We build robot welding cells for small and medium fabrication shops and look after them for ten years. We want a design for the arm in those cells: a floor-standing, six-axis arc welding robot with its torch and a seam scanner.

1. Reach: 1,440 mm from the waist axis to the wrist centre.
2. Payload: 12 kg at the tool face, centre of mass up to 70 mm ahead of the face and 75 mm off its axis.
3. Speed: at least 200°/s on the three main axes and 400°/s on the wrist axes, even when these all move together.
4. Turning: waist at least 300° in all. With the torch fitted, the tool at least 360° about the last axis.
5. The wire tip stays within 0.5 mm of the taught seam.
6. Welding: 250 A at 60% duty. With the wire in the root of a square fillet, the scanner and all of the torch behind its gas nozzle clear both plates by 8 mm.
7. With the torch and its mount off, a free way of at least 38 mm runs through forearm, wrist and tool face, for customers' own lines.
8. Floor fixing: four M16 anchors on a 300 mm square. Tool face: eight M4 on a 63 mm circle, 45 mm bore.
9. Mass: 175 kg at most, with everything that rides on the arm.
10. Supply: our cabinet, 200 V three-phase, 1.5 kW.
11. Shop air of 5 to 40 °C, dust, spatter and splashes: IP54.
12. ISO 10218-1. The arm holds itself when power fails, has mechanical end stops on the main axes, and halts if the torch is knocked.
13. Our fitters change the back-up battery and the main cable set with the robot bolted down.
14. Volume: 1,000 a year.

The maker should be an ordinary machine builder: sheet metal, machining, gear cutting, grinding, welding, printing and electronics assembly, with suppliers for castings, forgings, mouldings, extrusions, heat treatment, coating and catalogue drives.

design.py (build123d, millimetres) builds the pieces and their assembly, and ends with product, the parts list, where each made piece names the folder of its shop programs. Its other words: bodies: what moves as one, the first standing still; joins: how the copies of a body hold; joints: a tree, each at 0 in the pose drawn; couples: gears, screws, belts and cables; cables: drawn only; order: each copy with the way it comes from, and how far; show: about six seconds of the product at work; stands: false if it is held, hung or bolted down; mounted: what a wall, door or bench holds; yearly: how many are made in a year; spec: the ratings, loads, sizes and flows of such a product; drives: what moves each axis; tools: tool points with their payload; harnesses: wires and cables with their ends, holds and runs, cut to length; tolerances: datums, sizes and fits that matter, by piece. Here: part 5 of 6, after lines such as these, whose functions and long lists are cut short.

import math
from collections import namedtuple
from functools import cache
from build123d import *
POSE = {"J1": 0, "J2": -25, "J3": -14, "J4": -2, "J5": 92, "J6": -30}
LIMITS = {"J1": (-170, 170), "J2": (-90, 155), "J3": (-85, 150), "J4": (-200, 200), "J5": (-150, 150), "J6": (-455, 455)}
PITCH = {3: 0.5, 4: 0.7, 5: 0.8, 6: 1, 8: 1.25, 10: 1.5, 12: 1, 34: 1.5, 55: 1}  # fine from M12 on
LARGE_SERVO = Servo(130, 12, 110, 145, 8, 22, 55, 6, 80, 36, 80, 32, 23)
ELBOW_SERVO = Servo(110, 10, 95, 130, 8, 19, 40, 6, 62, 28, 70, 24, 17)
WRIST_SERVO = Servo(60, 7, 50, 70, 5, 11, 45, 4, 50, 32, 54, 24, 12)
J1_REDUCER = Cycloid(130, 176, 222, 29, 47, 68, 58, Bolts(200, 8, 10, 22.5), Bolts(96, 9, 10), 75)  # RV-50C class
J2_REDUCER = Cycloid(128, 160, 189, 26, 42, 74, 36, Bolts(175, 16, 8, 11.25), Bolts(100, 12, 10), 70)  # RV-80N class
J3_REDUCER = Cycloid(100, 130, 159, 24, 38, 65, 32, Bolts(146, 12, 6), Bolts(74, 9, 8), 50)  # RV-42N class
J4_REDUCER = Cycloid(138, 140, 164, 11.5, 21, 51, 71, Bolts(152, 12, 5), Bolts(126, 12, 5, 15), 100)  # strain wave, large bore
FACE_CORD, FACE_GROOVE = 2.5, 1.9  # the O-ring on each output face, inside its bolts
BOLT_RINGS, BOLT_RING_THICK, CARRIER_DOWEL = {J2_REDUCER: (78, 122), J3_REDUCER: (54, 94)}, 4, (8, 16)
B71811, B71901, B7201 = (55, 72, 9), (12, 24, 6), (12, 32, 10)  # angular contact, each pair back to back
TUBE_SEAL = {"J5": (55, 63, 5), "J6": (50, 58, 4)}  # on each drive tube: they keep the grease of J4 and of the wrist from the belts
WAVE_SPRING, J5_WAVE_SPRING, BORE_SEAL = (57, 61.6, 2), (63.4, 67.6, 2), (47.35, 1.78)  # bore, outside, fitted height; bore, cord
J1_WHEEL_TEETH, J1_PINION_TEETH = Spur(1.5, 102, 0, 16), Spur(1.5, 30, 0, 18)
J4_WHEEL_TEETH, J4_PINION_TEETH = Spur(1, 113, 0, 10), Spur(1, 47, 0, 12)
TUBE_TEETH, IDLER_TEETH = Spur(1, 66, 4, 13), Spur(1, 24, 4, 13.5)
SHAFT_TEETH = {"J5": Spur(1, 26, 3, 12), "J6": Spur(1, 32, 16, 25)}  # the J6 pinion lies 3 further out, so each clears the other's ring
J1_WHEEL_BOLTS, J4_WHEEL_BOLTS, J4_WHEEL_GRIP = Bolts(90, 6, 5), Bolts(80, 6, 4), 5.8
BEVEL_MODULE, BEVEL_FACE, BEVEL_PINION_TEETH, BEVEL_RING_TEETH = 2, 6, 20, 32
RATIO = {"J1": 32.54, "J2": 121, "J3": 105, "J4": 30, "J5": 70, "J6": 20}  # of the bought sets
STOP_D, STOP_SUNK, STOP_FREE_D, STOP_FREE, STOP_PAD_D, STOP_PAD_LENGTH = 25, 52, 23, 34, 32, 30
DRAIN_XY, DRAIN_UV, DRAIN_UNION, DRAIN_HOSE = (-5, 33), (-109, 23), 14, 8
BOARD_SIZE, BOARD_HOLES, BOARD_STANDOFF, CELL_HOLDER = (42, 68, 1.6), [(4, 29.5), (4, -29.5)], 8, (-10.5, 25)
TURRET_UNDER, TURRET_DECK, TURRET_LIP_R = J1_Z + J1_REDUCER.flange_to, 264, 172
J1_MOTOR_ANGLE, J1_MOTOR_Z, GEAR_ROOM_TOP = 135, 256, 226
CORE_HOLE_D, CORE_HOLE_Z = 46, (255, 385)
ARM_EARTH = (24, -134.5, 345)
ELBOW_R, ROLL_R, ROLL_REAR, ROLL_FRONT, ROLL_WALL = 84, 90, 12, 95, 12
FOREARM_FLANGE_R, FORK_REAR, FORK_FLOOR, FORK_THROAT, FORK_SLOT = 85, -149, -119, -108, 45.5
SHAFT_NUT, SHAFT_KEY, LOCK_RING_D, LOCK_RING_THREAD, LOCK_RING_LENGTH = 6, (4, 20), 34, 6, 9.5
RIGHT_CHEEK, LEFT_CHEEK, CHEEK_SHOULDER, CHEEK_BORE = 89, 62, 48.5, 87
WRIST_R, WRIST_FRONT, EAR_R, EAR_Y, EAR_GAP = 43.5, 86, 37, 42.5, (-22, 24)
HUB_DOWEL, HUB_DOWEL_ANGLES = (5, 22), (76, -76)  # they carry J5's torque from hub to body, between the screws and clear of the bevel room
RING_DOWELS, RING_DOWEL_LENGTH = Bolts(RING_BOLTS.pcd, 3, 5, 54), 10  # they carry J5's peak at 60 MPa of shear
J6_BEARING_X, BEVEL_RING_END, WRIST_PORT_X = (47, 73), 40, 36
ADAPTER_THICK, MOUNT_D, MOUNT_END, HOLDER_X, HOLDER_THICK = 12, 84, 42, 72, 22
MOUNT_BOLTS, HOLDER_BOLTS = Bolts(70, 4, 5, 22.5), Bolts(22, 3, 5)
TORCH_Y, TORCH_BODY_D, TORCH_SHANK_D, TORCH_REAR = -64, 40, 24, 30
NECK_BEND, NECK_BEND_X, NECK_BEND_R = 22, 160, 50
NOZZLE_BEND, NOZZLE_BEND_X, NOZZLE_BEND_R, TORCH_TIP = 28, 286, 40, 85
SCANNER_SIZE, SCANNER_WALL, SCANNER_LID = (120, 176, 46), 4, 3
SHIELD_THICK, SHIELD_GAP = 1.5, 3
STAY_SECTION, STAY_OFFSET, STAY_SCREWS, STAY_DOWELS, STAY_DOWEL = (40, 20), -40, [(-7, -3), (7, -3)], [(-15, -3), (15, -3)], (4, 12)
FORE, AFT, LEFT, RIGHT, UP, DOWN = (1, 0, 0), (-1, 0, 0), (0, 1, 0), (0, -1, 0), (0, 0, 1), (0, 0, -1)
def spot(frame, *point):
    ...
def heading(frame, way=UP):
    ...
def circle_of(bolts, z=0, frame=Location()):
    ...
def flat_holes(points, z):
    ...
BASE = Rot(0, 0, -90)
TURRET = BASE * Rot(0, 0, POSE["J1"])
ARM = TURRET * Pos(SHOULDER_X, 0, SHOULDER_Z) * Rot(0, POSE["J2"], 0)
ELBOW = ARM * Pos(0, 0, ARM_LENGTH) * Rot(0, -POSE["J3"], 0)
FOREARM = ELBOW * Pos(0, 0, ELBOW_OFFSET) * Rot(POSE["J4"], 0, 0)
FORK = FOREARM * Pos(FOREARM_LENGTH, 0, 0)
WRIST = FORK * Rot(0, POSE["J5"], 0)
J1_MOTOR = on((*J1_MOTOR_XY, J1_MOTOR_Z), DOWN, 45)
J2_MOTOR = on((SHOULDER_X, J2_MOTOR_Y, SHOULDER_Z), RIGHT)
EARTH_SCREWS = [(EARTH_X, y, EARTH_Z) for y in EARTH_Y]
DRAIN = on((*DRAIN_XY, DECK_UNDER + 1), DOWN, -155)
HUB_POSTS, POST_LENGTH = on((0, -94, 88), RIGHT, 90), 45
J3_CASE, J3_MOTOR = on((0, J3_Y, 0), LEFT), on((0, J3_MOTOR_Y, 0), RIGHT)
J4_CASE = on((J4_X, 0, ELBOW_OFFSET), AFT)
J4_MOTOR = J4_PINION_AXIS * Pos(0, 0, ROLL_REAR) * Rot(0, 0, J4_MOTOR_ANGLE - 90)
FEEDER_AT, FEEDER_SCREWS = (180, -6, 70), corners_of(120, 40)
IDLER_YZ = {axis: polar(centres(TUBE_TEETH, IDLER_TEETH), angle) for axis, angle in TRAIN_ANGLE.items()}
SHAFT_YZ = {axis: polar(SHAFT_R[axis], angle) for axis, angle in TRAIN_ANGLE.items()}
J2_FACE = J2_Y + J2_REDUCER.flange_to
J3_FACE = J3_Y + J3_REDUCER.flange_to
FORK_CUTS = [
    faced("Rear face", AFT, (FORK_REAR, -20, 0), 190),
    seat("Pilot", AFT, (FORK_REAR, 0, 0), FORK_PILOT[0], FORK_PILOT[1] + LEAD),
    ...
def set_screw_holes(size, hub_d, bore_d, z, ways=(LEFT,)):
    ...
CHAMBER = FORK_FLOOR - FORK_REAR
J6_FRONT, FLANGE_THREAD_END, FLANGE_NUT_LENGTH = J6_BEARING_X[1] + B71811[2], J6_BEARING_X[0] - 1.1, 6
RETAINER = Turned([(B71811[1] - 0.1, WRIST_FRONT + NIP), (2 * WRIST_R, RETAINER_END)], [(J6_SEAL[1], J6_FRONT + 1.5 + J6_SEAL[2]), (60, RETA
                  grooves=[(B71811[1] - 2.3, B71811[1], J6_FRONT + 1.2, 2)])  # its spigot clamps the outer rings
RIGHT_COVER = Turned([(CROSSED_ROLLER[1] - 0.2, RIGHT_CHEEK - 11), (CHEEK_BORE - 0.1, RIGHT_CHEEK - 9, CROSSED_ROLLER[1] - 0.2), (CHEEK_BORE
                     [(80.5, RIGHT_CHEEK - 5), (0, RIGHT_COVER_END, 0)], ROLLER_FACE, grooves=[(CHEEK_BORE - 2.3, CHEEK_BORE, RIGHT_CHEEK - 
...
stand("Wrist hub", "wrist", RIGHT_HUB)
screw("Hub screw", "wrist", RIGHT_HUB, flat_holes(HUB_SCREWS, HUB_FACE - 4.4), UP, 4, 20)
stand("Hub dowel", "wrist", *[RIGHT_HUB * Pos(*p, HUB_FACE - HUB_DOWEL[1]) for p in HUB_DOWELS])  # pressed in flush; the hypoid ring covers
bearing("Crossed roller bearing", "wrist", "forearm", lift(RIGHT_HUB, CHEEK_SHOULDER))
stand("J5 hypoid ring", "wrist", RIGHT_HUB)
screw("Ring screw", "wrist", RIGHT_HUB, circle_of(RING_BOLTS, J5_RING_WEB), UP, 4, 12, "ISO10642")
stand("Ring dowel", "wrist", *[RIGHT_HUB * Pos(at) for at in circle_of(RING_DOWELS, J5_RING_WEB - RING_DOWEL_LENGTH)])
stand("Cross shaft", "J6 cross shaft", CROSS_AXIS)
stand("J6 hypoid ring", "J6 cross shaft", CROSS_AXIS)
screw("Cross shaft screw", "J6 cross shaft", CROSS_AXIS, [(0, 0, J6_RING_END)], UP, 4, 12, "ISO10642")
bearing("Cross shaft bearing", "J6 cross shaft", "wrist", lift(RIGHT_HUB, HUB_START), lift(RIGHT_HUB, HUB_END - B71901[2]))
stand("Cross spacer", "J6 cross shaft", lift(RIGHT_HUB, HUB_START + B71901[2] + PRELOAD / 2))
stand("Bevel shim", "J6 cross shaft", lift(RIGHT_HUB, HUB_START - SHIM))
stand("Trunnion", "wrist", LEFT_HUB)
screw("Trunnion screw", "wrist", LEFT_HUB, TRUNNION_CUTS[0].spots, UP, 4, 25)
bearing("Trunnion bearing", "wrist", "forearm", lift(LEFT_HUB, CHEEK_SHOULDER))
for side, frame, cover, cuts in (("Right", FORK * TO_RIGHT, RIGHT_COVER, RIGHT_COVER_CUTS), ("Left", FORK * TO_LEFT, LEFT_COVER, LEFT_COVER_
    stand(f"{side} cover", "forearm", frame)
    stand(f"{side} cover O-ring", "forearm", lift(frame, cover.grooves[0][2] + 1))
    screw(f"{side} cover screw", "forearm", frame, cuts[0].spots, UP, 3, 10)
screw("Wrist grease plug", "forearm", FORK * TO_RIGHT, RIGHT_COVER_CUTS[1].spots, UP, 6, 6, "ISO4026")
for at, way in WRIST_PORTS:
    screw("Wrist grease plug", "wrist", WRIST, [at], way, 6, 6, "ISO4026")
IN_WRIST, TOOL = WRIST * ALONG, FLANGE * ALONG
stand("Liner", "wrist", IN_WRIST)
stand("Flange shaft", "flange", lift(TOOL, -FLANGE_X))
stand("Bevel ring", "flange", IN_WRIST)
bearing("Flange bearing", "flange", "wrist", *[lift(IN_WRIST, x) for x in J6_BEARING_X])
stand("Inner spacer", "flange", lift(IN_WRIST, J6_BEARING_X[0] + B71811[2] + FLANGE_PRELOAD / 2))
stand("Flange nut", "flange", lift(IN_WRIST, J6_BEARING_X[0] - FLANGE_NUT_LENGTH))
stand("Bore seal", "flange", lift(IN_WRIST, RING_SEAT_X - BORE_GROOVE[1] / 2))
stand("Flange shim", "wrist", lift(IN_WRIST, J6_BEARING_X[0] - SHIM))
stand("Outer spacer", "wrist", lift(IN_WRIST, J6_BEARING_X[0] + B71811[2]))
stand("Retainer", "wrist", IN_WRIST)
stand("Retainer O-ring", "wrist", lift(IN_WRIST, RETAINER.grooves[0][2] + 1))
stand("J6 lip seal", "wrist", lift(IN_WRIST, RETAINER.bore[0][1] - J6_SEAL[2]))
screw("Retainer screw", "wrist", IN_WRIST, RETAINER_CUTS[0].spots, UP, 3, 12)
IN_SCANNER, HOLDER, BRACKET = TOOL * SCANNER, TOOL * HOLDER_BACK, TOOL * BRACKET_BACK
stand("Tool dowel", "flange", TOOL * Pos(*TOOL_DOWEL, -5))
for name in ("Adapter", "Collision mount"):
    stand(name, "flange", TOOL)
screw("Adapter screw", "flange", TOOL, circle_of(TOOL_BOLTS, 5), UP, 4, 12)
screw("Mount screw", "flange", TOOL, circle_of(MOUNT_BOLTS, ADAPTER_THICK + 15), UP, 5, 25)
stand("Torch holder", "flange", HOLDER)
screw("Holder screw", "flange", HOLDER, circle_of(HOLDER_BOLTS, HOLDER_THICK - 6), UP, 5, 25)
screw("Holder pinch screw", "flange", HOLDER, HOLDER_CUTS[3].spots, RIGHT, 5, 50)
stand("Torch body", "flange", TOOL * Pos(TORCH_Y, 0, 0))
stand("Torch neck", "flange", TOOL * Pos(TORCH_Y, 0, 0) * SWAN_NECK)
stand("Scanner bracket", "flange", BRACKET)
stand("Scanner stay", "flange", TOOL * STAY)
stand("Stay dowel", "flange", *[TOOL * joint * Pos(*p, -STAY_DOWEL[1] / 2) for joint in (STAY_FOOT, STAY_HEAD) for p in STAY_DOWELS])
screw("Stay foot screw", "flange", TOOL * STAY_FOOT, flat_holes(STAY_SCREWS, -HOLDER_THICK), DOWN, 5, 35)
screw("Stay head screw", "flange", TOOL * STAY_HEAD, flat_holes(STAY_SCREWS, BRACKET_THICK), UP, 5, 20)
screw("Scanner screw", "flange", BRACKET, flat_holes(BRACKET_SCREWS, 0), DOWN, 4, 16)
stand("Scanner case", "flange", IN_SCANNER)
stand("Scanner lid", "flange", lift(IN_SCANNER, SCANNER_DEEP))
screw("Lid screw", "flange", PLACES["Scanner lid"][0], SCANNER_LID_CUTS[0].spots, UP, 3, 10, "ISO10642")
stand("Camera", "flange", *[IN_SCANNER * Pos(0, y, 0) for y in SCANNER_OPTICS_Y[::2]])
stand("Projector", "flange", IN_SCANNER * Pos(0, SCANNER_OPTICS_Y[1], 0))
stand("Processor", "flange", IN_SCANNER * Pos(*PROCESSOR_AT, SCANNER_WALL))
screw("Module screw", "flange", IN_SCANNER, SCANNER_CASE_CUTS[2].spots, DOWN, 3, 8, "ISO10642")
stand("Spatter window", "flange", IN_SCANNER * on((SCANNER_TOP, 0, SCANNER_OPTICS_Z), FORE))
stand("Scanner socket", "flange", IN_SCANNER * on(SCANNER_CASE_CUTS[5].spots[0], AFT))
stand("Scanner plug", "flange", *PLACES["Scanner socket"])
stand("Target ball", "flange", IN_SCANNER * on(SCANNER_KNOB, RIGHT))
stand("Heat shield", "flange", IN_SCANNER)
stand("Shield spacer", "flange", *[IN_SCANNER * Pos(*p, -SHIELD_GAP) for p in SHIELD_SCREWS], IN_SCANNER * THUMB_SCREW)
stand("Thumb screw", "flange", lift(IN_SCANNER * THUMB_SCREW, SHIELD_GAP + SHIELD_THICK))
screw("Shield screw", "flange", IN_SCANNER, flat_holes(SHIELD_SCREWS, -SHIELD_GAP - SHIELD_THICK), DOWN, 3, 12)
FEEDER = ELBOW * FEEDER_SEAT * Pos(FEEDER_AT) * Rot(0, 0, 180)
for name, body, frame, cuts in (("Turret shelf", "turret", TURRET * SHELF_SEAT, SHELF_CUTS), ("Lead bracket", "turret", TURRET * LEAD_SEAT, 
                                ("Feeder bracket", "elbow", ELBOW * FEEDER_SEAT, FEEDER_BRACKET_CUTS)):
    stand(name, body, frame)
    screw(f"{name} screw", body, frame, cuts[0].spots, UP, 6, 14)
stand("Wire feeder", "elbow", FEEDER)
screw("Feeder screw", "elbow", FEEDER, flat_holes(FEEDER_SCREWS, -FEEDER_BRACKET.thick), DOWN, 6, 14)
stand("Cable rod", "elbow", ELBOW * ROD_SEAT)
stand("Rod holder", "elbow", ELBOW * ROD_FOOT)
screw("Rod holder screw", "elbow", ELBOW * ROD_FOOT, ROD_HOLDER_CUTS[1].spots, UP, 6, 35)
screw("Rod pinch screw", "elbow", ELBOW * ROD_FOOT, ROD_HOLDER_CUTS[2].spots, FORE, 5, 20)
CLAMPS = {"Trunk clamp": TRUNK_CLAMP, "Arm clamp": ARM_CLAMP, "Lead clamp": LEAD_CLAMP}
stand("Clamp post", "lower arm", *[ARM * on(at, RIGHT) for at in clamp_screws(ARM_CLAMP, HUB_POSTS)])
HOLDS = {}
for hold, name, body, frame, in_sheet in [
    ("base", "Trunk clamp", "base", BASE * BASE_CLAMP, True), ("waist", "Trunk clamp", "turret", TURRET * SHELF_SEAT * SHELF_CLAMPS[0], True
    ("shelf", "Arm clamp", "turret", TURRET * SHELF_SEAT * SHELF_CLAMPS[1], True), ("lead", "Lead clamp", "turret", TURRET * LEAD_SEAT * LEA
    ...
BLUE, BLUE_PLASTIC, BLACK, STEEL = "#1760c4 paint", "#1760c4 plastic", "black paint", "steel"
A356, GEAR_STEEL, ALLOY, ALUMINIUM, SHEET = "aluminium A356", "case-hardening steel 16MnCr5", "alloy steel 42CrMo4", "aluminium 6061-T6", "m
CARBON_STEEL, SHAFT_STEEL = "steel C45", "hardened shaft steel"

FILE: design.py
MADE = [
    ("cast iron", BLUE, ["Base"]),
    (A356, BLUE, ["Turret", "Lower arm", "Elbow housing", "Belt case", "Forearm", "Fork", "Wrist body"]),
    (GEAR_STEEL, STEEL, ["J1 wheel", "J1 pinion", "J4 wheel", "J4 pinion", "J5 tube gear", "J6 tube gear", "Idler", "Shaft gear", "J6 shaft gear", "Cross shaft", "Bevel ring"]),
    (ALLOY, "blackened steel", ["Wrist hub", "Trunnion", "Flange shaft", "Flange nut", "Lock ring"]),
    (CARBON_STEEL, "blackened steel", ["Guide tube"]),
    (SHAFT_STEEL, STEEL, ["J5 tube", "J6 tube"]),
    ("structural steel S355", "blackened steel", ["Inner spacer", "Outer spacer", "Shaft spacer", "Pinion spacer", "Cross spacer", "Stop post", "J2 bolt ring", "J3 bolt ring"]),
    ("steel DC01", STEEL, ["Flange shim"]),
    ("acetal (POM)", "black plastic", ["Sleeve bush", "Cable liner"]),
    ("foam", "black rubber", ["Tray gasket", "Panel gasket", "Hatch gasket"]),
    ("aluminium 5052-H32", "aluminium", ["Heat shield"]),
    ("structural steel S355", BLACK, ["Feeder bracket"]),
    (ALUMINIUM, "aluminium", ["J5 tube pulley", "J6 tube pulley", "Scanner bracket", "Liner", "Guide sleeve"]),
    (ALUMINIUM, BLUE, ["Right cover", "Left cover", "Retainer"]),
    (ALUMINIUM, "#2b2d31 paint", ["Torch holder", "Rod holder", "Scanner stay"]),
    (ALUMINIUM, "#2c2e33 paint", ["Scanner case", "Scanner lid"]),
    ("phenolic laminate", "#7a4a24 plastic", ["Adapter"]),
    (SHEET, "zinc steel", ["Panel", "Hatch", "Tray"]),
    (SHEET, BLUE, ["Turret shelf", "Lead bracket", "Belt cover"]),
    (SHEET, BLACK, ["Motor slide"]),
    ("stainless spring steel 301", "blackened steel", ["Cable rod"]),
    ("FR4", "green plastic", ["Battery board"]),
]
PIECES = {name: {"folder": name.lower().replace(" ", "_"), "material": material, "finish": finish} for material, finish, names in MADE for name in names}


def buy(name, catalogue, grams=0, finish=None, material=None, threads=()):
    PIECES[name] = {key: value for key, value in dict(bought=catalogue, grams=grams, finish=finish, material=material, threads=threads).items() if value}


def threads_at(mouths, way, size, length, male=False, pitch=0):
    return [{"male": male, "d": size, "pitch": pitch or PITCH[size], "from": at, "to": tuple(Vector(at) + Vector(way) * length)} for at in mouths]


def threads_of(cuts):
    return [thread for cut in cuts for thread in threads_at(cut.spots, tuple(-Vector(cut.way)), cut.d, cut.depth)]


# Screws in metal are class 12.9 (countersunk 10.9), set in a sealing thread locker. Motor faces, slides, belt case and cover and the fork's face
# take liquid gasket. Neither is listed among the pieces or joins
for name, (standard, size, length) in SCREWS.items():
    buy(name, f"{standard} M{size}x{length}", finish="blackened steel")
PIECES["Earth screw"]["finish"] = "zinc steel"  # these go in dry
PIECES["Hub screw"]["bought"] += " class 12.9"  # tightened crosswise to 5 N m
for name in ("J5 pulley screw", "J6 pulley screw"):
    buy(name, "dog point set screw ISO 4028 M4x10", 0.6, "blackened steel", threads=threads_at([(0, 0, 0)], DOWN, 4, 8, True))
for name, threads in {"Lock ring": threads_at([(0, 0, 0)], UP, LOCK_RING_D, LOCK_RING_THREAD, True), "Fork": threads_of(cut for cut in FORK_CUTS if cut.name == "Lock rings"),
                      "Flange shaft": threads_at([(0, 0, BEVEL_RING_END)], UP, B71811[0], FLANGE_THREAD_END - BEVEL_RING_END, True),
                      "Flange nut": threads_at([(0, 0, 0)], UP, B71811[0], FLANGE_NUT_LENGTH)}.items():
    PIECES[name]["threads"] = threads
for name, rating, grams in [("Large motor", "1.3 kW 8.3 N m, to 5000 rpm, 130 flange", (4500, 1900, 1700, 400)), ("Elbow motor", "1 kW 3.2 N m, to 5000 rpm, 110 flange", (2400, 1000, 900, 300)),
                            ("Roll motor", "400 W 1.27 N m, to 6000 rpm, 60 flange", (800, 330, 450, 120)), ("Wrist motor", "200 W 0.64 N m, to 6000 rpm, 60 flange", (560, 220, 450, 120))]:
    for member, weight in zip(("stator", "rotor", "brake", "encoder"), grams):
        buy(f"{name} {member}", f"AC servo motor 200 V {rating}, with shaft seal, 24 V brake and absolute encoder", weight, STEEL if member == "rotor" else BLACK)
for axis, catalogue, unit, grams, input_name, input_threads in [
    ("J1", "hollow cycloidal reducer RV-50C, 32.54:1", J1_REDUCER, (7200, 7400, 850), "centre gear", threads_at(circle_of(J1_WHEEL_BOLTS, J1_WHEEL_Z), DOWN, 5, 7)),
    ("J2", "cycloidal reducer RV-80N, 121:1", J2_REDUCER, (3900, 5400, 340), "input gear", threads_of(set_screw_holes(5, J2_REDUCER.bore - 2, LARGE_SERVO.shaft, INPUT_SCREW_Z))),
    ("J3", "cycloidal reducer RV-42N, 105:1", J3_REDUCER, (2900, 3400, 360), "input gear", threads_of(set_screw_holes(5, J3_REDUCER.bore - 2, ELBOW_SERVO.shaft, INPUT_SCREW_Z))),
    ("J4", "large-bore strain wave reducer, 30:1, with crossed roller bearing", J4_REDUCER, (1700, 1700, 700), "wave generator", threads_at(circle_of(J4_WHEEL_BOLTS, J4_WHEEL_Z), DOWN, 4, 7)),
]:
    buy(f"{axis} reducer case", catalogue, grams[0], "blackened steel")
    buy(f"{axis} reducer carrier", catalogue, grams[1], STEEL, threads=threads_at(circle_of(unit.carrier_bolts), UP, unit.carrier_bolts.size, carrier_thread(unit)))
    buy(f"{axis} {input_name}", catalogue, grams[2], STEEL, threads=input_threads)
    buy(f"{axis} O-ring", f"ORING {unit.pilot - 3}x{O_RING_CORD}")
    buy(f"{axis} carrier O-ring", f"ORING {unit.seal}x{FACE_CORD}")
for name, catalogue, grams in [("Centre gear", "sealed ball bearing 6814, 70x90x10", 135), ("J5 tube", "sealed ball bearing 6711, 55x68x7", 54), ("J6 tube", "sealed ball bearing 6710, 50x62x6", 38),
                               ("Crossed roller", "sealed crossed roller bearing RA7008, 70x86x8", 100), ("Flange", "angular contact ball bearing 71811 AC, 55x72x9", 84),
                               ("Pinion", "angular contact ball bearing 7201 B, 12x32x10", 36), ("Cross shaft", "sealed angular contact ball bearing 71901 AC, 12x24x6", 11),
                               ("Trunnion", "sealed ball bearing 6805 C3, 25x37x7", 22)]:
    buy(f"{name} bearing inner ring", catalogue, round(0.35 * grams), STEEL)
    buy(f"{name} bearing outer ring", catalogue, round(0.65 * grams), STEEL)
for axis, grams, load in (("J5", 140, "28 N m, 70 peak"), ("J6", 200, "10 N m, 14 peak")):
    buy(f"{axis} hypoid ring", f"lapped high-ratio hypoid reducer set, {RATIO[axis]}:1, {load}", grams, STEEL)
    buy(f"{axis} hypoid pinion", PIECES[f"{axis} hypoid ring"]["bought"], 122, STEEL, threads=threads_at([(0, 0, FORK_REAR - SHAFT_NUT)], UP, 12, SHAFT_NUT + 3, True))
for name, clamp in CLAMPS.items():
    buy(name, f"hinged cable support clamp, {clamp.bore} bore", clamp.bore // 2, "light grey plastic", "PA6")
for name, catalogue in {"Earth stud": "STUD M5x12", "Earth nut": "ISO4032 M5", "Slide washer": "ISO7089 M5", "Standoff": f"STANDOFF M3x{BOARD_STANDOFF}", "Belt case dowel": "ISO2338 5x14", "Clinch nut": "CLINCH M5",
                        "Tool dowel": "ISO2338 4x12", "Fork dowel": "ISO2338 6x24", "Carrier dowel": "ISO2338 {}x{}".format(*CARRIER_DOWEL),
                        "Ring dowel": f"ISO2338 {RING_DOWELS.size}x{RING_DOWEL_LENGTH}", "Stay dowel": "ISO2338 {}x{}".format(*STAY_DOWEL),
                        "Hub dowel": "ISO2338 {}x{}".format(*HUB_DOWEL)}.items():
    buy(name, catalogue)
for name, cover in (("Right cover", RIGHT_COVER), ("Left cover", LEFT_COVER), ("Retainer", RETAINER)):
    buy(f"{name} O-ring", f"ORING {cover.grooves[0][0]}x1.5")
buy("J1 lip seal", "shaft lip seal 55x72x8", 24, "black rubber", "rubber NBR")
buy("J4 lip seal", "shaft lip seal 55x72x8", 24, "black rubber", "rubber NBR")
for axis, seal in TUBE_SEAL.items():
    buy(f"{axis} tube seal", "shaft lip seal {}x{}x{}".format(*seal), 6, "black rubber", "rubber FKM")
buy("Bore seal", "rotary X-ring seal {} x {}".format(*BORE_SEAL), 0.7, "black rubber", "rubber FKM")
buy("J6 lip seal", "shaft lip seal 58x66x5", 7, "black rubber", "rubber FKM")
buy("Needle cage", "needle roller bearing cage K6x9x10", 2, STEEL)
buy("Middle needle cage", "needle roller bearing cage K6x9x8", 1, STEEL)
buy("Earth lock washer", "serrated lock washer DIN 6798 A 5.3", 0.25, "zinc steel")
buy("Earth screw washer", "serrated lock washer DIN 6798 A 6.4", 0.35, "zinc steel")
buy("Pinion shim", "shim washer DIN 988, 22 x 32 x 0.5", 1.6, STEEL)  # sets the hypoid mesh
buy("Bevel shim", "shim washer DIN 988, 12 x 18 x 0.5", 0.5, STEEL)
buy("Shaft key", "parallel key DIN 6885 A, 4 x 4 x 20", 2.4, STEEL)
buy("Wave spring", "bearing preload wave spring washer for a 62 bore, 4 free, 100 N at 2", 3, STEEL)
buy("J5 wave spring", "bearing preload wave spring washer for a 68 bore, 4 free, 120 N at 2", 3, STEEL)
buy("Idler pin", "hardened dowel pin ISO 8734 6x45", 10, STEEL)  # the needles run on it
buy("Shaft nut", "all-metal thin lock nut M12x1", 8, STEEL, threads=threads_at([(0, 0, 0)], UP, 12, SHAFT_NUT))
buy("Cable bush", "split rubber cable seal for a 60 bore", 32, "black rubber", "rubber NBR")
buy("Motor pulley", "timing pulley HTD 15-5M-09, bore 11 with keyway", 16, "aluminium", threads=threads_of(set_screw_holes(4, 21, WRIST_SERVO.shaft, -10.5)))
buy("Belt", "toothed belt HTD 320-5M-09", 11, "black rubber", "rubber CR")
buy("Stop pad", f"polyurethane rubber sleeve {STOP_FREE_D} x {STOP_PAD_D} x {STOP_PAD_LENGTH}, 90 Shore A", 19, BLUE_PLASTIC, "rubber")
buy("Clamp post", f"hexagon spacer M5 x {POST_LENGTH}, male-female", 29, "zinc steel", threads=threads_at([(0, 0, 0)], DOWN, 5, 10, True) + threads_at([(0, 0, POST_LENGTH)], DOWN, 5, 12))
buy("Grease nipple", "grease nipple DIN 71412 A M6", 3, "zinc steel", threads=threads_at([(0, 0, 0)], DOWN, 6, 5.5, True))
buy("Core plug", f"snap-in blanking plug for a {CORE_HOLE_D} hole", 5, BLUE_PLASTIC, "PA6")
buy("Socket housing", "heavy-duty bulkhead connector 10B, 42 contacts and earth, 250 V 10 A", 150, "grey paint")
buy("Socket insert", PIECES["Socket housing"]["bought"], 70, "light grey plastic", "PC")
buy("Signal socket", "circular flange socket, size 24, 12 contacts", 45, "chrome")
buy("Gas union", "push-in bulkhead union for 6 mm hose, M12x1", 22, "brass", threads=threads_at([(0, 0, 0)], DOWN, 12, 16, True, 1))
buy("Gas union nut", "bulkhead nut M12x1", 8, "brass", threads=threads_at([(0, 0, 0)], UP, 12, 6, pitch=1))
buy("Drain elbow", "push-in swivel elbow for 8 mm hose, M6", 18, "brass", threads=threads_at([(0, 0, 0)], DOWN, 6, 5, True))
buy("Drain union", "push-in bulkhead union for 8 mm hose, M14x1", 28, "brass", threads=threads_at([(0, 0, 0)], DOWN, DRAIN_UNION, 16, True, 1))
buy("Drain union nut", "bulkhead nut M14x1", 4, "brass", threads=threads_at([(0, 0, 0)], UP, DRAIN_UNION, 4, pitch=1))
buy("Drain plug", "blanking plug for an 8 mm push-in fitting", 2, "black plastic", "PA6")
buy("Welding terminal", "insulated welding panel socket 35-70, 400 A", 140, "yellow plastic", threads=threads_at([(0, 0, 0)], DOWN, 30, 18, True, 1.5))
buy("Welding terminal nut", "insulating lock nut M30x1.5", 5, "black plastic", "PA6", threads=threads_at([(0, 0, 0)], UP, 30, 7, pitch=1.5))
buy("Wire feeder", "four-roll robot wire feeder 24 V 70 W, insulated case, with Euro plug", 3800, "#1d1e20 plastic", threads=threads_at(flat_holes(FEEDER_SCREWS, 0), UP, 6, 10))
buy("Collision mount", "spring-centred torch shock sensor with normally closed switch, 84 across", 560, BLACK, threads=threads_at(circle_of(HOLDER_BOLTS, HOLDER_X), DOWN, 5, 12))
buy("Torch body", f"air-cooled robot MIG torch with {NECK_BEND + NOZZLE_BEND} degree neck, 350 A", 620, "#55565b plastic")
buy("Torch neck", PIECES["Torch body"]["bought"], 190, "copper")
for name, catalogue in (("Camera", "industrial camera 29 x 29 with lens, 5 V 2 W"), ("Projector", "line laser projector module, 5 V 2 W")):
    buy(name, catalogue, 70, BLACK, threads=threads_at([(x, 0, SCANNER_WALL) for x, _ in OPTIC_SCREWS[:2]], UP, 3, 6))
buy("Processor", "cased vision processor module, 24 V 6 W", 65, "aluminium", threads=threads_at(flat_holes(PROCESSOR_SCREWS, 0), UP, 3, 6))
buy("Spatter window", "self-adhesive spatter glass 150 x 30 x 2", 22, "clear", "glass")
buy("Shield spacer", f"steatite insulating spacer 3.2 x 7 x {SHIELD_GAP}", 0.3, "white plastic", "ceramic")
buy("Thumb screw", "knurled thumb screw DIN 653 M3x10", 2.7, "blackened steel", threads=threads_at([(0, 0, 0)], DOWN, 3, 10, True))
buy("Scanner socket", "M12 panel socket, 8 contacts, M12x1 thread", 14, "chrome", threads=threads_at([(0, 0, 0), (0, 0, 14)], DOWN, 12, 8, True))
buy("Scanner plug", "moulded M12 plug of the scanner's lead, 8 contacts", 20, "#55565b plastic", threads=threads_at([(0, 0, 6)], UP, 12, 8))
buy("Target ball", "calibration sphere 22 on an M4 stem", 18, BLACK, threads=threads_at([(0, 0, 0)], DOWN, 4, 5, True))


def every(name, first=1, last=0):
    return [f"{name}-{k}" for k in range(first, (last or len(PLACES[name])) + 1)]


def rings(name, k=1):
    return [f"{name} bearing inner ring-{k}", f"{name} bearing outer ring-{k}"]


# Bearing rings that are not listed slide in. A nut, screw or retainer shuts them in, or they float with their shaft
JOINS = [[ring, seat_in, "press"] for name, k, *seats in [
    ("Centre gear", 1, "J1 centre gear-1", None), ("Trunnion", 1, "Trunnion-1", None),
    ("Pinion", 1, "J5 hypoid pinion-1", None), ("Pinion", 3, "J6 hypoid pinion-1", None),
    *[("Cross shaft", k, None, "Wrist hub-1") for k in (1, 2)], *[("Flange", k, "Flange shaft-1", None) for k in (1, 2)],
    ("J5 tube", 1, "J5 tube-1", None), ("J6 tube", 1, "J6 tube-1", None),
] for ring, seat_in in zip(rings(name, k), seats) if seat_in]
# Each drive tube is located by its front bearing, which is set in retaining compound and comes out with it.
# A wave spring on the rear one keeps the pair preloaded while the warm arm outgrows the tube by 0.2
JOINS += [[rings(tube, 2)[0], f"{tube}-1", "glue"] for tube in ("J5 tube", "J6 tube")]
JOINS += [[copy, f"{host}-1", "press"] for name, host in [
    ("Guide tube", "Base"), ("J1 lip seal", "Turret"), ("J6 lip seal", "Retainer"), ("J5 tube gear", "J5 tube"), ("J6 tube gear", "J6 tube"), ("Bevel ring", "Flange shaft"),
    ("Liner", "Wrist body"), ("Idler pin", "Fork"), ("Belt case dowel", "Elbow housing"), ("Tool dowel", "Flange shaft"), ("Standoff", "Hatch"),
    ("Clinch nut", "Tray"), ("J4 lip seal", "Forearm"), ("Fork dowel", "Fork"), ("Carrier dowel", "Lower arm"), ("Sleeve bush", "Belt case"),
    ("J5 tube seal", "Elbow housing"), ("J6 tube seal", "J5 tube gear"), ("Ring dowel", "Wrist hub"), ("Stay dowel", "Scanner stay"), ("Cable liner", "Guide tube"), ("Cable bush", "Turret"),
    ("Drain plug", "Drain union"), ("Hub dowel", "Wrist hub"),
] for copy in every(name)]
JOINS += [[*pair, "press"] for pair in zip(every("Earth stud"), ("Tray-1", "Panel-1"))]
JOINS += [[copy, "Lower arm-1", "snap"] for copy in every("Core plug")]
JOINS += [[copy, "Lower arm-1" if k else "Base-1", "glue"] for k, copy in enumerate(every("Stop post"))]
JOINS += [[*pair, "glue"] for pair in [*zip(every("Stop pad"), every("Stop post")), ("Guide sleeve-1", "Fork-1")]]
JOINS += [["Torch holder-1", "Torch body-1", "clamp"], ["Rod holder-1", "Cable rod-1", "clamp"], ["Spatter window-1", "Scanner case-1", "glue"]]


# ================================================================ Order of assembly
def put(what, frame=None, way=UP, travel=80):
    """what: a piece's name for all its copies, a group, or a list of copies."""
    step = {"put": what if isinstance(what, list) else [what] if what[0] == "@" else every(what)}
    return step | ({"from": heading(frame, way), "travel": travel} if frame else {})


def drive_in(name, first=1, last=0):
    """Screws, plugs and clamps come in along their own axes."""
    return put(every(name, first, last), PLACES[name][first - 1], UP, SCREWS[name][2] + 3 if name in SCREWS else 20)


def from_beside(name):
    """Screws along the forearm come down beside it, or up, and then go in along their axes."""
    upper = [copy for copy, place in zip(every(name), PLACES[name]) if (FOREARM.inverse() * place).position.Z > 0]
    lower = [copy for copy in every(name) if copy not in upper]
    return [{"put": some, "path": [heading(PLACES[name][0], (0, 0, SCREWS[name][2] + 9)), heading(FOREARM, (0, 0, side))]} for some, side in ((upper, 100), (lower, -100))]


def stretch_on(name):
    return {"put": every(name), "in_place": "opened"}


def bench(name, *steps):
    return {"group": name, "steps": list(steps)}


def aside(name, frame, way, travel, *steps):
    """A group that is built on the bench and then put in."""
    return [bench(name, *steps), put(f"@{name}", frame, way, travel)]


def reducer(axis, *more):
    return [put([f"{axis} reducer case-1", f"{axis} reducer carrier-1", *more]), stretch_on(f"{axis} O-ring")]


def fit_motor(axis, gear, fixing, travel):
    frame = MOTORS[axis].frame
    return [*aside(f"{axis} motor", frame, DOWN, travel, put(list(MOTOR_PARTS[axis].values())), put(gear, frame, UP, 70), fixing), drive_in(f"{axis} motor screw")]


def fit_belt_motor(axis, k):
    frame = MOTORS[axis].frame
    return aside(f"{axis} motor", frame, DOWN, 70, put(list(MOTOR_PARTS[axis].values())), put([f"Motor slide-{k}"], frame), drive_in(f"{axis} motor screw"),
                 put([f"Motor pulley-{k}"], frame), drive_in("Motor pulley screw", k, k))


def fit_pinion(axis, k):
    stack = [rings("Pinion", 2 * k - 1), [f"Pinion spacer-{k}"], [f"Shaft spacer-{k}"], rings("Pinion", 2 * k)]
    return [put([f"Pinion shim-{k}"], FORK, AFT, 110),
            *aside(f"{axis} pinion shaft", FORK, AFT, 150, put(f"{axis} hypoid pinion"), *[put(some, FORK, AFT, 110) for some in stack], drive_in("Shaft key", k, k)),
            put([f"Lock ring-{k}"], FORK, AFT), put(SHAFT_GEARS[axis], FORK, AFT), drive_in("Shaft nut", k, k)]


def fit_tube(axis, *front_end):
    """It goes in from the front, greased and behind a fitting thimble that covers its dog holes."""
    return aside(f"{axis} tube", FORK, FORE, 580, put(f"{axis} tube"), *[put(what, FORK, FORE) for what in front_end])


def fit_pulley(axis, k):
    return [put(f"{axis} tube pulley", ELBOW, AFT, 40), drive_in(f"{axis} pulley screw", 1, 1), drive_in(f"{axis} pulley screw", 2), drive_in("Pulley lock screw", k, k),
            put([f"Belt-{k}"], ELBOW, AFT, 40)]


def fit_stops(first, last):
    return [put(every(name, first, last), PLACES[name][first - 1], UP, STOP_FREE) for name in ("Stop post", "Stop pad")]


def fit_earth_stud(k):
    return [put([f"Earth stud-{k}"], EARTH_STUDS[k - 1], DOWN, 20), drive_in("Earth lock washer", k, k), drive_in("Earth nut", k, k)]


def close_ports(*rooms):
    return [drive_in(name, k, k) for k in rooms for name in ("Grease nipple", "Vent plug")]

ORDER = [
    *aside("waist", None, UP, 0,
           put("Turret"), put("J1 lip seal", TURRET, DOWN),
           *aside("J1 reducer", TURRET, DOWN, 90, *reducer("J1", "J1 centre gear-1"), put("J1 wheel", TURRET), drive_in("J1 wheel screw"), put(rings("Centre gear"), TURRET)),
           drive_in("J1 case bolt"),
           *aside("base", BASE, DOWN, 150, put("Base"), *fit_stops(1, 1), *aside("guide tube", BASE, UP, 80, put("Guide tube"), put("Cable liner", BASE, DOWN, 150)),
                  put("J1 carrier O-ring", BASE, UP, 150)),
           drive_in("J1 carrier bolt"), drive_in("Drain elbow"),
           *aside("tray", BASE, DOWN, 60, put("Tray"), drive_in("Clinch nut"), drive_in("Trunk clamp", 1, 1), drive_in("Short clamp screw", 1, 2), *fit_earth_stud(1), drive_in("Tray gasket")),
           drive_in("Tray screw")),
    *close_ports(1, 2),
    drive_in("Turret shelf"), drive_in("Turret shelf screw"), drive_in("Lead bracket"), drive_in("Lead bracket screw"),
    put(["Trunk clamp-2", "Arm clamp-1", "Lead clamp-1"], TURRET), drive_in("Short clamp screw", 3, 8),
    *fit_motor("J1", "J1 pinion", drive_in("J1 pinion screw"), 80),
    *aside("J2 reducer", TURRET, RIGHT, 60, *reducer("J2")), drive_in("J2 case bolt"),
    *aside("lower arm", ARM, RIGHT, 80, put("Lower arm"), drive_in("Core plug"), *fit_stops(2, 4), drive_in("Clamp post"), drive_in("Arm clamp", 2, 4), drive_in("Long clamp screw", 1, 6),
           drive_in("Carrier dowel"), drive_in("J2 carrier O-ring"), drive_in("J3 carrier O-ring")),
    drive_in("J2 bolt ring"), drive_in("J2 carrier bolt"),
    *fit_motor("J2", "J2 input gear", drive_in("Input gear screw", 1, 1), 130),
    *aside("elbow", ELBOW, LEFT, 100,
           put("Elbow housing"), put("Belt case dowel", ELBOW, AFT, 20), put("J5 tube seal", ELBOW, AFT, 20), *close_ports(3, 4),
           *aside("J3 reducer", ELBOW, RIGHT, 80, *reducer("J3")), drive_in("J3 case bolt"),
           *aside("J4 reducer", ELBOW, FORE, 90, *reducer("J4", "J4 wave generator-1"), put("J4 wheel", ELBOW, AFT), drive_in("J4 wheel screw")), drive_in("J4 case bolt"),
           *fit_motor("J4", "J4 pinion", drive_in("J4 pinion screw"), 50), drive_in("Arm clamp", 5, 5), drive_in("Long clamp screw", 7)),
    drive_in("J3 bolt ring"), drive_in("J3 carrier bolt"),
    *fit_motor("J3", "J3 input gear", drive_in("Input gear screw", 2), 160),
    *aside("forearm", FORK, FORE, 30, put("Forearm"), put("J4 lip seal", FORK, AFT), drive_in("J4 carrier O-ring")),
    *from_beside("J4 carrier bolt"),
    *fit_tube("J5", rings("J5 tube", 2), "J5 tube gear", "J6 tube seal"), put("J5 wave spring", ELBOW, AFT, 40), put(rings("J5 tube"), ELBOW, AFT, 40), *fit_pulley("J5", 1),
    *fit_tube("J6", "J6 tube gear", rings("J6 tube", 2)), *fit_pulley("J6", 2), put(rings("J6 tube"), ELBOW, AFT, 20),
    *aside("wrist", FORK, FORE, 60,
           put("Fork"), put("Fork dowel", FORK, AFT),
           *aside("wrist body", FORK, FORE, 120, put("Wrist body"), put("Liner", WRIST, FORE, 90), put("Flange shim", WRIST, FORE),
                  *aside("flange cartridge", WRIST, FORE, 90, put("Flange shaft"),
                         *aside("retainer", WRIST, AFT, 80, put("Retainer"), put("J6 lip seal", WRIST, AFT), stretch_on("Retainer O-ring")),
                         put(rings("Flange", 2), WRIST, AFT), put("Inner spacer", WRIST, AFT), put("Outer spacer", WRIST, AFT), put(rings("Flange"), WRIST, AFT), put("Flange nut", WRIST, AFT),
                         *aside("bevel ring", WRIST, AFT, 80, put("Bevel ring"), put("Bore seal", WRIST, FORE))),
                  drive_in("Retainer screw"), drive_in("Wrist grease plug", 2, 2), drive_in("Wrist grease plug", 3)),
           *aside("hub", FORK, RIGHT, 80, put("Wrist hub"), drive_in("Ring dowel"), put("Hub dowel", FORK, RIGHT, 25),
                  put(rings("Cross shaft"), FORK, LEFT), put("Cross spacer", FORK, RIGHT), put(rings("Cross shaft", 2), FORK, RIGHT),
                  put(rings("Crossed roller"), FORK, RIGHT), *aside("cross shaft", FORK, LEFT, 80, put("Cross shaft"), put("Bevel shim", FORK, RIGHT))),
           drive_in("Hub screw"), put("J5 hypoid ring", FORK, RIGHT), drive_in("Ring screw"),
           put(rings("Trunnion"), FORK, LEFT), put("Trunnion", FORK, LEFT), drive_in("Trunnion screw"),
           *fit_pinion("J5", 1), *fit_pinion("J6", 2),
           put("Idler pin", FORK, AFT),
           *[step for k in (2, 1) for step in aside(f"idler {k}", FORK, AFT, 60, put([f"Idler-{k}"]),
                                                    *[put([cage], PLACES["Idler"][k - 1], way, 30) for cage, way in (
                                                        (f"Middle needle cage-{k}", UP), (f"Needle cage-{2 * k}", UP), (f"Needle cage-{2 * k - 1}", DOWN))])],
           put("J6 hypoid ring", FORK, RIGHT), drive_in("Cross shaft screw"),
           *[step for side, way in (("Right", RIGHT), ("Left", LEFT)) for step in (
               *aside(f"{side} cover".lower(), FORK, way, 30, put(f"{side} cover"), stretch_on(f"{side} cover O-ring")), drive_in(f"{side} cover screw"))],
           drive_in("Wrist grease plug", 1, 1)),
    drive_in("Fork screw"), *from_beside("Fork front screw"),  # the wrist is swung up for the lower two
    put("Guide sleeve", FORK, AFT, 600),
    # A belt is changed the same way: off with motors and case, and no bearing leaves its shaft
    *aside("belt case", ELBOW, AFT, 140, put("Belt case"), drive_in("Sleeve bush"), put("Wave spring", ELBOW, FORE)), drive_in("Belt case screw"),
    *fit_belt_motor("J5", 1), *fit_belt_motor("J6", 2),
    drive_in("Slide washer"), drive_in("Slide screw"),  # each slide is pulled with a spring scale, and the belt's note is checked through the window
    drive_in("Belt cover"), drive_in("Belt cover screw"),
    drive_in("Rod holder"), drive_in("Rod holder screw"), put("Cable rod", ELBOW, UP, 30), drive_in("Rod pinch screw"),
    *[drive_in(name, *some) for some in ((1, 4), (5, 5)) for name in ("Earth screw washer", "Earth screw")],
    *aside("feeder", ELBOW, UP, 80, put("Feeder bracket"), drive_in("Arm clamp", 6), drive_in("Short clamp screw", 9), drive_in("Wire feeder"), drive_in("Feeder screw")),
    drive_in("Feeder bracket screw"),
    # The harness goes in by the panel's window and up through the open liner, motor ends first, and is changed the same way; the tray stays on
    stretch_on("Cable bush"), drive_in("Panel gasket"),
    *aside("panel", BASE, AFT, 50, put("Panel"), *fit_earth_stud(2), drive_in("Drain union"), drive_in("Drain union nut"), drive_in("Drain plug"),
           put(["Socket housing-1", "Socket insert-1"], BASE, AFT), put(["Socket housing-2", "Socket insert-2"], BASE, AFT), drive_in("Socket screw"),
           drive_in("Signal socket"), drive_in("Signal socket screw"), drive_in("Gas union"), drive_in("Gas union nut"), put("Welding terminal", BASE, AFT), put("Welding terminal nut", BASE, FORE)),
    drive_in("Panel screw"), drive_in("Hatch gasket"),
    *aside("hatch", BASE, AFT, 50, put("Hatch"), put("Standoff", BASE, AFT), drive_in("Battery board"), drive_in("Board screw")), drive_in("Hatch screw"),
    drive_in("Tool dowel"), drive_in("Adapter"), drive_in("Adapter screw"), drive_in("Collision mount"), drive_in("Mount screw"),
    drive_in("Torch holder"), drive_in("Holder screw"), put(["Torch body-1", "Torch neck-1"], TOOL), drive_in("Holder pinch screw"),
    bench("stay", put("Scanner stay"), put(every("Stay dowel", 1, 2), TOOL, DOWN, 20), drive_in("Stay dowel", 3)),
    {"put": ["@stay"], "path": [heading(TOOL, (0, 0, 8)), heading(TOOL, (0, -40, 0))]}, drive_in("Stay foot screw"),
    bench("scanner", put("Scanner case"), put(["Camera-1", "Camera-2", "Projector-1", "Processor-1"], IN_SCANNER), drive_in("Module screw"),
          drive_in("Scanner socket"), drive_in("Spatter window"), drive_in("Target ball"), put("Scanner bracket", BRACKET, DOWN), drive_in("Scanner screw"),
          drive_in("Scanner lid"), drive_in("Lid screw"), put(every("Shield spacer", 1, 4), IN_SCANNER, DOWN), put("Heat shield", IN_SCANNER, DOWN), drive_in("Shield screw"),
          put(every("Shield spacer", 5), IN_SCANNER, UP, 20), drive_in("Thumb screw")),
    {"put": ["@scanner"], "path": [heading(BRACKET, (0, 0, 8)), heading(BRACKET, (-120, 0, 0))]},  # hooked round the neck, then on to its dowels
    drive_in("Stay head screw"), drive_in("Scanner plug"),
]


# ================================================================ Joints and drives
def hinge(name, carrier, moves, frame, at, way):
    limits = {"range": [end - POSE[name] for end in LIMITS[name]]} if name in LIMITS else {}
    return {"name": name, "type": "hinge", "on": carrier, "moves": moves, "at": spot(frame, *at), "axis": heading(frame, way), **limits}


def couple(follows, drive, ratio, follower, driver, **kind):
    return {"follows": follows, "drive": drive, "ratio": ratio, "between": [follower, driver], **kind}


JOINTS = [
    hinge("J1", "base", "turret", BASE, (0, 0, TURRET_UNDER), UP), hinge("J2", "turret", "lower arm", ARM, (0, J2_FACE, 0), LEFT),
    hinge("J3", "lower arm", "elbow", ELBOW, (0, J3_FACE, 0), RIGHT), hinge("J4", "elbow", "forearm", FOREARM, (ROLL_FRONT, 0, 0), FORE),
    hinge("J5", "forearm", "wrist", FORK, (0, 0, 0), LEFT), hinge("J6", "wrist", "flange", WRIST, (WRIST_FRONT, 0, 0), FORE),
    hinge("J1 input", "turret", "J1 input", TURRET, (0, 0, GEAR_ROOM_TOP), UP), hinge("J1 rotor", "turret", "J1 rotor", TURRET, spot(J1_MOTOR), UP),
    hinge("J2 rotor", "turret", "J2 rotor", TURRET, spot(J2_MOTOR), LEFT), hinge("J3 rotor", "elbow", "J3 rotor", ELBOW, spot(J3_MOTOR), RIGHT),
    hinge("J4 input", "elbow", "J4 input", ELBOW, spot(J4_CASE, 0, 0, 36), FORE), hinge("J4 rotor", "elbow", "J4 rotor", ELBOW, spot(J4_MOTOR), FORE),
    hinge("J6 cross shaft", "wrist", "J6 cross shaft", WRIST, (0, -CHEEK_SHOULDER, 0), RIGHT),
]
COUPLES = [
    couple("J1 input", "J1", -RATIO["J1"], "J1 centre gear-1", "J1 reducer carrier-1", unit=True),
    couple("J1 rotor", "J1 input", -J1_WHEEL_TEETH.teeth / J1_PINION_TEETH.teeth, "J1 pinion-1", "J1 wheel-1"),
    couple("J2 rotor", "J2", RATIO["J2"], "J2 input gear-1", "J2 reducer carrier-1", unit=True),
    couple("J3 rotor", "J3", -RATIO["J3"], "J3 input gear-1", "J3 reducer carrier-1", unit=True),
    couple("J4 input", "J4", -RATIO["J4"], "J4 wave generator-1", "J4 reducer carrier-1", unit=True),
    couple("J4 rotor", "J4 input", -J4_WHEEL_TEETH.teeth / J4_PINION_TEETH.teeth, "J4 pinion-1", "J4 wheel-1"),
    couple("J6 cross shaft", "J6", -BEVEL_RING_TEETH / BEVEL_PINION_TEETH, "Cross shaft-1", "Bevel ring-1"),
]
for k, (axis, output) in enumerate((("J5", "J5"), ("J6", "J6 cross shaft")), 1):
    tube, idler, shaft, rotor = (f"{axis} {member}" for member in ("tube", "idler", "pinion", "rotor"))
    JOINTS += [hinge(shaft, "forearm", shaft, FORK, (FORK_FLOOR, *SHAFT_YZ[axis]), FORE), hinge(idler, "forearm", idler, FORK, (FORK_FLOOR - CHAMBER / 2, *IDLER_YZ[axis]), FORE),
               hinge(tube, "forearm", tube, FORK, (FORK_REAR, 0, 0), FORE), hinge(rotor, "elbow", rotor, ROTORS[axis], (0, 0, 0), UP)]
    COUPLES += [couple(shaft, output, RATIO[axis], f"{axis} hypoid pinion-1", f"{axis} hypoid ring-1", unit=True),
                couple(idler, shaft, -SHAFT_TEETH[axis].teeth / IDLER_TEETH.teeth, f"Idler-{k}", f"{SHAFT_GEARS[axis]}-1"),
                couple(tube, idler, -IDLER_TEETH.teeth / TUBE_TEETH.teeth, f"{axis} tube gear-1", f"Idler-{k}"),
                {"follows": rotor, "drive": tube, "between": [f"Motor pulley-{k}", f"{axis} tube pulley-1"], "belt": f"Belt-{k}"}]
# The couples give each wrist train with the other axes still. J4 also turns the J5 and J6 motors, and J5 the J6 motor,
# which the controller cancels; "with" names only the nearest.
DRIVES = [{"joint": axis, "by": [MOTOR_PARTS[axis]["stator"], MOTOR_PARTS[axis]["rotor"]], "rated": rated, "peak": peak, "speed": speed, "brake": True, **more}
          for axis, rated, peak, speed, more in [("J1", 490, 1100, 260, {}), ("J2", 780, 1500, 230, {}), ("J3", 265, 600, 260, {}),
                                                 ("J4", 60, 150, 470, {}), ("J5", 28, 70, 403, {"with": "J4"}), ("J6", 16, 22, 700, {"with": "J5"})]]


# ================================================================ Wiring
# The cabinet is left out: its cables end at the base panel. It fuses every rail, and its stop buttons open the drives' contactors and drop the brakes.
# Rail                  Source                         Load                                        Way
# 200 V three-phase     one servo driver an axis       J1, J2 13.8 A; J3 6; J4 2.8; J5, J6 1.6     power socket, arm harness, each motor's power plug
# 24 V brakes           one relay output an axis       0.3 to 0.8 A each                           the same plugs
# 5 V encoders          each driver's feedback input   0.15 A each, with a serial pair             encoder socket, one screened cable an axis, its screen on a pin of its own
# 3.6 V back-up         cell on the battery board      30 uA an encoder                            a pair in each encoder cable
# 24 V feeder           welding source                 motor 3 A, gas valve 0.3 A, tachometer      signal socket, arm harness; the tachometer in a screened cable
# 24 V shock sensor     the cabinet's stop circuit     20 mA through the mount's closed switch     the same screened cable, the feeder's Euro plug, two cores of the torch cable
# 24 V scanner          vision computer                0.5 A, with Ethernet                        its own lead, along the torch cable
# Welding current       welding source                 250 A at 60% duty, 194 A r.m.s.             welding terminal, arm harness, feeder, torch cable; back by the work lead
# Shielding gas         the user's regulator           15 to 20 l/min at 3 bar                     gas union, 6 x 4 hose, the feeder's valve, torch cable
POWER = {"J1": ("M23", 16, 13.8), "J2": ("M23", 16, 13.8), "J3": ("M17", 18, 6), "J4": ("M12 power", 20, 2.8), "J5": ("M12 power", 20, 1.6), "J6": ("M12 power", 20, 1.6)}  # plug, AWG, amps
CONTACT_AMPS = 10  # of the base's sockets: a phase that carries more takes two contacts and two wires
POWER_CORES = [("U", "red"), ("V", "white"), ("W", "black"), ("PE", "green-yellow"), ("brake+", "orange"), ("brake-", "blue")]
ENCODER_CORES = [("5V", "red"), ("0V", "black"), ("data+", "blue"), ("data-", "white"), ("BAT", "orange"), ("BAT0", "grey")]
FEEDER_CORES = [("feed+", "red", 3), ("feed-", "black", 3), ("valve+", "yellow", 0.3), ("valve-", "blue", 0.3)]
SIGNAL_CORES = [("tacho+", "white"), ("tacho-", "grey"), ("shock+", "orange"), ("shock-", "blue")]
SCREEN = ("screen", "bare")


def end(copy, by, frame, at, out, **more):
    return {"on": copy, "by": by, "at": spot(frame, *at), "out": heading(frame, out), **more}


def breakout(frame, at, along):
    return {"at": spot(frame, *at), "along": heading(frame, along)}


def run(start, length, frame, points, finish, cover=None):
    via = [start, length, *[spot(frame, *p) for p in points], finish]
    return {"via": via, "cover": cover} if cover else via


def earth_lug(k, out=DOWN):
    return end(f"Earth screw-{k}", "ring M6", BASE, EARTH_SCREWS[k - 1], out, row=heading(BASE, AFT))


ARM_ENDS = {
    "power": end("Socket housing-1", "heavy-duty 43", PLACES["Socket insert"][0], (0, 0, INSERT_BACK), DOWN, drawn="Socket insert-1", amps=CONTACT_AMPS, keyed="coding pins"),
    "encoders": end("Socket housing-2", "heavy-duty 42", PLACES["Socket insert"][1], (0, 0, INSERT_BACK), DOWN, drawn="Socket insert-2", keyed="coding pins"),
    "signals": end("Signal socket-1", "solder", PLACES["Signal socket"][0], (0, 0, INSERT_BACK), DOWN, pitch=3),
    "gas in": end("Gas union-1", "fitting", PLACES["Gas union"][0], (0, 0, -16), DOWN),
    "weld in": end("Welding terminal-1", "screw", PLACES["Welding terminal"][0], (0, 0, WELD_TERMINAL_BACK), DOWN, amps=400, mm2=70),
    "earth": earth_lug(1), "arm earth": earth_lug(2),
    "lower arm": end("Earth screw-5", "ring M6", ARM, ARM_EARTH, DOWN, row=heading(ARM, RIGHT)),
    "battery": {"board": "Battery board-1", "ref": "J1"},
    "feeder": end("Wire feeder-1", "M12 power 4", FEEDER, FEEDER_SOCKET, AFT, keyed="coding key"),
    "feeder signals": end("Wire feeder-1", "M12 5", FEEDER, FEEDER_SIGNALS, LEFT),
    "gas out": end("Wire feeder-1", "fitting", FEEDER, FEEDER_GAS, AFT),
    "weld out": end("Wire feeder-1", "screw", FEEDER, FEEDER_TERMINAL, LEFT, amps=400, mm2=70),
}
ARM_WIRES = [["PE", "power.43", "earth.1", "AWG12 green-yellow"]]
ARM_WIRES += [["PE", "arm earth.1", "lower arm.1", "AWG14 PTFE flex 600 V green-yellow"]]  # turret and elbow are earthed through their motors
ARM_WIRES += [["weld+", "weld in.1", "weld out.1", "16 mm2 silicone flex black", 48.5]] * 4  # four in one ferrule at each terminal, as thin leads bear more twist
ARM_WIRES += [[net, f"signals.{k}", f"feeder.{k}", f"AWG20 PTFE flex {colour}", amps] for k, (net, colour, amps) in enumerate(FEEDER_CORES, 1)]
ARM_CABLES = [{"kind": "PU hose 6x4", "d": 6, "from": "gas in", "to": "gas out"},
              {"kind": "2x2x0.14 screened twisted-pair robot cable", "d": 4.5, "from": "signals", "to": "feeder signals",
               "cores": [[net, str(len(FEEDER_CORES) + k), str(k), colour, 0.02] for k, (net, colour) in enumerate([*SIGNAL_CORES, SCREEN], 1)]}]
contacts = iter(range(1, 43))
for n, (axis, (plug, gauge, amps)) in enumerate(POWER.items()):
    frame, sockets = MOTORS[axis].frame, servo_sockets(MOTORS[axis].servo)
    angled = {"exit": heading(ELBOW if axis == "J3" else TURRET, AFT), "fitted_in_place": True} if axis < "J4" else {}  # their crimped contacts are threaded through J1 without the housing
    ARM_ENDS[f"{axis} power"] = end(MOTOR_PARTS[axis]["brake"], f"{plug} 6", frame, sockets[0], DOWN, keyed="coding key", **angled)
    ARM_ENDS[f"{axis} encoder"] = end(MOTOR_PARTS[axis]["encoder"], "M12 8", frame, sockets[1], DOWN, keyed="lead length and tag", **angled)
    for k, (net, colour) in enumerate(POWER_CORES, 1):
        size, load = (22, 0.8) if "brake" in net else (gauge, amps * (net != "PE"))
        count = 1 + (load > CONTACT_AMPS)
        size -= 2 * (net == "PE" and amps > CONTACT_AMPS)
        ARM_WIRES += [[net if net == "PE" else f"{axis} {net}", f"power.{next(contacts)}", f"{axis} power.{k}", f"AWG{size} PTFE flex 600 V {colour}", load / count] for _ in range(count)]
    cores = [[net if "BAT" in net else f"{axis} {net}", str(7 * n + k), str(k), colour, 0.15] for k, (net, colour) in enumerate([*ENCODER_CORES, SCREEN], 1)]
    ARM_CABLES.append({"kind": "3x2x0.14 screened twisted-pair robot cable", "d": 5, "from": "encoders", "to": f"{axis} encoder", "cores": cores})
    ARM_WIRES += [[net, f"battery.{2 * n + k}", f"encoders.{pin}", f"AWG26 {colour}", load] for k, (net, pin, _, colour, load) in enumerate(cores[4:6], 1)]

ARM_RUNS = [
    run("power", 160, BASE, [], "base", "ties"), run("signals", 188, BASE, [], "base", "ties"), run("gas in", 200, BASE, [], "base"),
    run("weld in", 168, BASE, [], "base", "ties"), run("power", 110, BASE, [], "earth"), run("arm earth", 105, BASE, [], "base"),
    run("encoders", 178, BASE, [], "base", "ties"), run("battery", 200, BASE, [], "encoders"),
    # Across J1 the sleeved harness hangs clear of the tray, in one arc up through the liner; it is held only at its ends and twists 330 degrees a metre at most
    run("base", 512, BASE, [(-28, 0, 50), (0, 0, 130), (0, 0, 260), (-16, -10, 322)], "waist", "sleeve"),
    run("waist", 260, TURRET, [(-150, -66, 338), (-205, -20, 365)], "J1 power", "sleeve"), run("waist", 365, TURRET, [(-150, -66, 336), (-195, 0, 360), (-170, 62, 425)], "J1 encoder"),
    run("waist", 465, TURRET, [(-150, -66, 334), (-182, 20, 340), (-160, 130, 355), (-80, 165, 357)], "lead", "sleeve"),
    run("lead", 285, TURRET, [(50, 150, 390), (60, 190, 490)], "J2 power", "sleeve"), run("lead", 225, TURRET, [(50, 165, 380), (85, 215, 440)], "J2 encoder"),
    run("waist", 180, TURRET, [(-140, -110, 333)], "shelf", "sleeve"),
    run("shelf", 365, TURRET, [(60, -135, 345), (125, -135, 425)], "hub", "sleeve"),
    run("hub", 189, ARM, [], "low", "sleeve"), run("low", 146, ARM, [], "high", "sleeve"), run("low", 82, ARM, [], "lower arm"),
    run("high", 425, ELBOW, [(10, -165, 0)], "barrel", "sleeve"),
    run("barrel", 213, ELBOW, [(50, -90, 295)], "riser", "sleeve"),
    run("riser", 116, ELBOW, [], "fan", "sleeve"),
    run("fan", 370, ELBOW, [(-30, 195, 250), (-85, 200, 120)], "J3 power", "sleeve"), run("fan", 445, ELBOW, [(-30, 210, 240), (-90, 212, 70)], "J3 encoder"),
    run("fan", 390, ELBOW, [(-70, 170, 250), (-190, 120, 150)], "J4 power", "sleeve"), run("fan", 405, ELBOW, [(-70, 165, 265), (-215, 100, 175)], "J4 encoder"),
    run("fan", 345, ELBOW, [(-90, 175, 285), (-215, 145, 245)], "J5 power", "sleeve"), run("fan", 380, ELBOW, [(-90, 170, 300), (-240, 115, 270)], "J5 encoder"),
    run("fan", 440, ELBOW, [(-90, 150, 320), (-245, 50, 322)], "J6 power", "sleeve"), run("fan", 410, ELBOW, [(-90, 160, 312), (-245, 65, 300)], "J6 encoder"),
    run("fan", 395, ELBOW, [(-90, 150, 345), (-256, 110, 395)], "feeder", "sleeve"), run("fan", 343, ELBOW, [(-90, 145, 332), (-216, 105, 365)], "gas out"),
    run("fan", 310, ELBOW, [(-50, 195, 330), (-145, 175, 372)], "weld out", "sleeve"), run("fan", 300, ELBOW, [(-50, 205, 345), (-145, 195, 400)], "feeder signals"),
]
HOLDS["fan"] = breakout(ELBOW, (22, 125, 321), (-0.6, 0.8, -0.1))
HARNESSES = [{"name": "Arm", "after": "@feeder", "ends": ARM_ENDS, "holds": HOLDS, "runs": ARM_RUNS, "wires": ARM_WIRES, "cables": ARM_CABLES},
             {"name": "Shock lead", "ends": {"mount": end("Collision mount-1", "M8 3", TOOL * SHOCK_SOCKET, (0, 0, 0), UP, exit=heading(TOOL, AFT)),
                                             "torch": end("Torch body-1", "lead", TOOL, (TORCH_Y, -12, 50), RIGHT)},
              "runs": [run("mount", 100, TOOL, [], "torch")],
              "cables": [{"kind": "2x0.25 silicone cable", "d": 3.5, "from": "mount", "to": "torch", "cores": [["shock+", "1", "1", "brown", 0.02], ["shock-", "3", "2", "blue", 0.02]]}]}]

# Tray and panel lie on foam, so each has its own lead to the base
for k, (name, start, out, length) in enumerate((("Tray", (0, -0.6, -0.8), (-0.7, 0.7, 0), 120), ("Panel", DOWN, RIGHT, 140)), 1):
    stud = end(f"Earth stud-{k}", "ring M5", EARTH_STUDS[k - 1], (0, 0, 0), out, row=heading(EARTH_STUDS[k - 1]))
    HARNESSES.append({"name": f"{name} bond", "after": "@feeder", "ends": {"base": earth_lug(2 + k, start), "stud": stud}, "runs": [run("base", length, BASE, [], "stud")],
                      "wires": [["PE", "base.1", "stud.1", "AWG12 flex green-yellow"]]})
HARNESSES.append({"name": "J1 drain", "after": "Drain elbow-1", "runs": [run("elbow", 266, BASE, [], "union")],
                  "ends": {"elbow": end("Drain elbow-1", "fitting", BASE * DRAIN, DRAIN_OUTLET, FORE), "union": end("Drain union-1", "fitting", PLACES["Drain union"][0], (0, 0, -16), DOWN)},
                  "cables": [{"kind": "PU hose 8x6", "d": DRAIN_HOSE, "from": "elbow", "to": "union"}]})

# Inside the scanner
MODULE_CORES = ENCODER_CORES[:4]
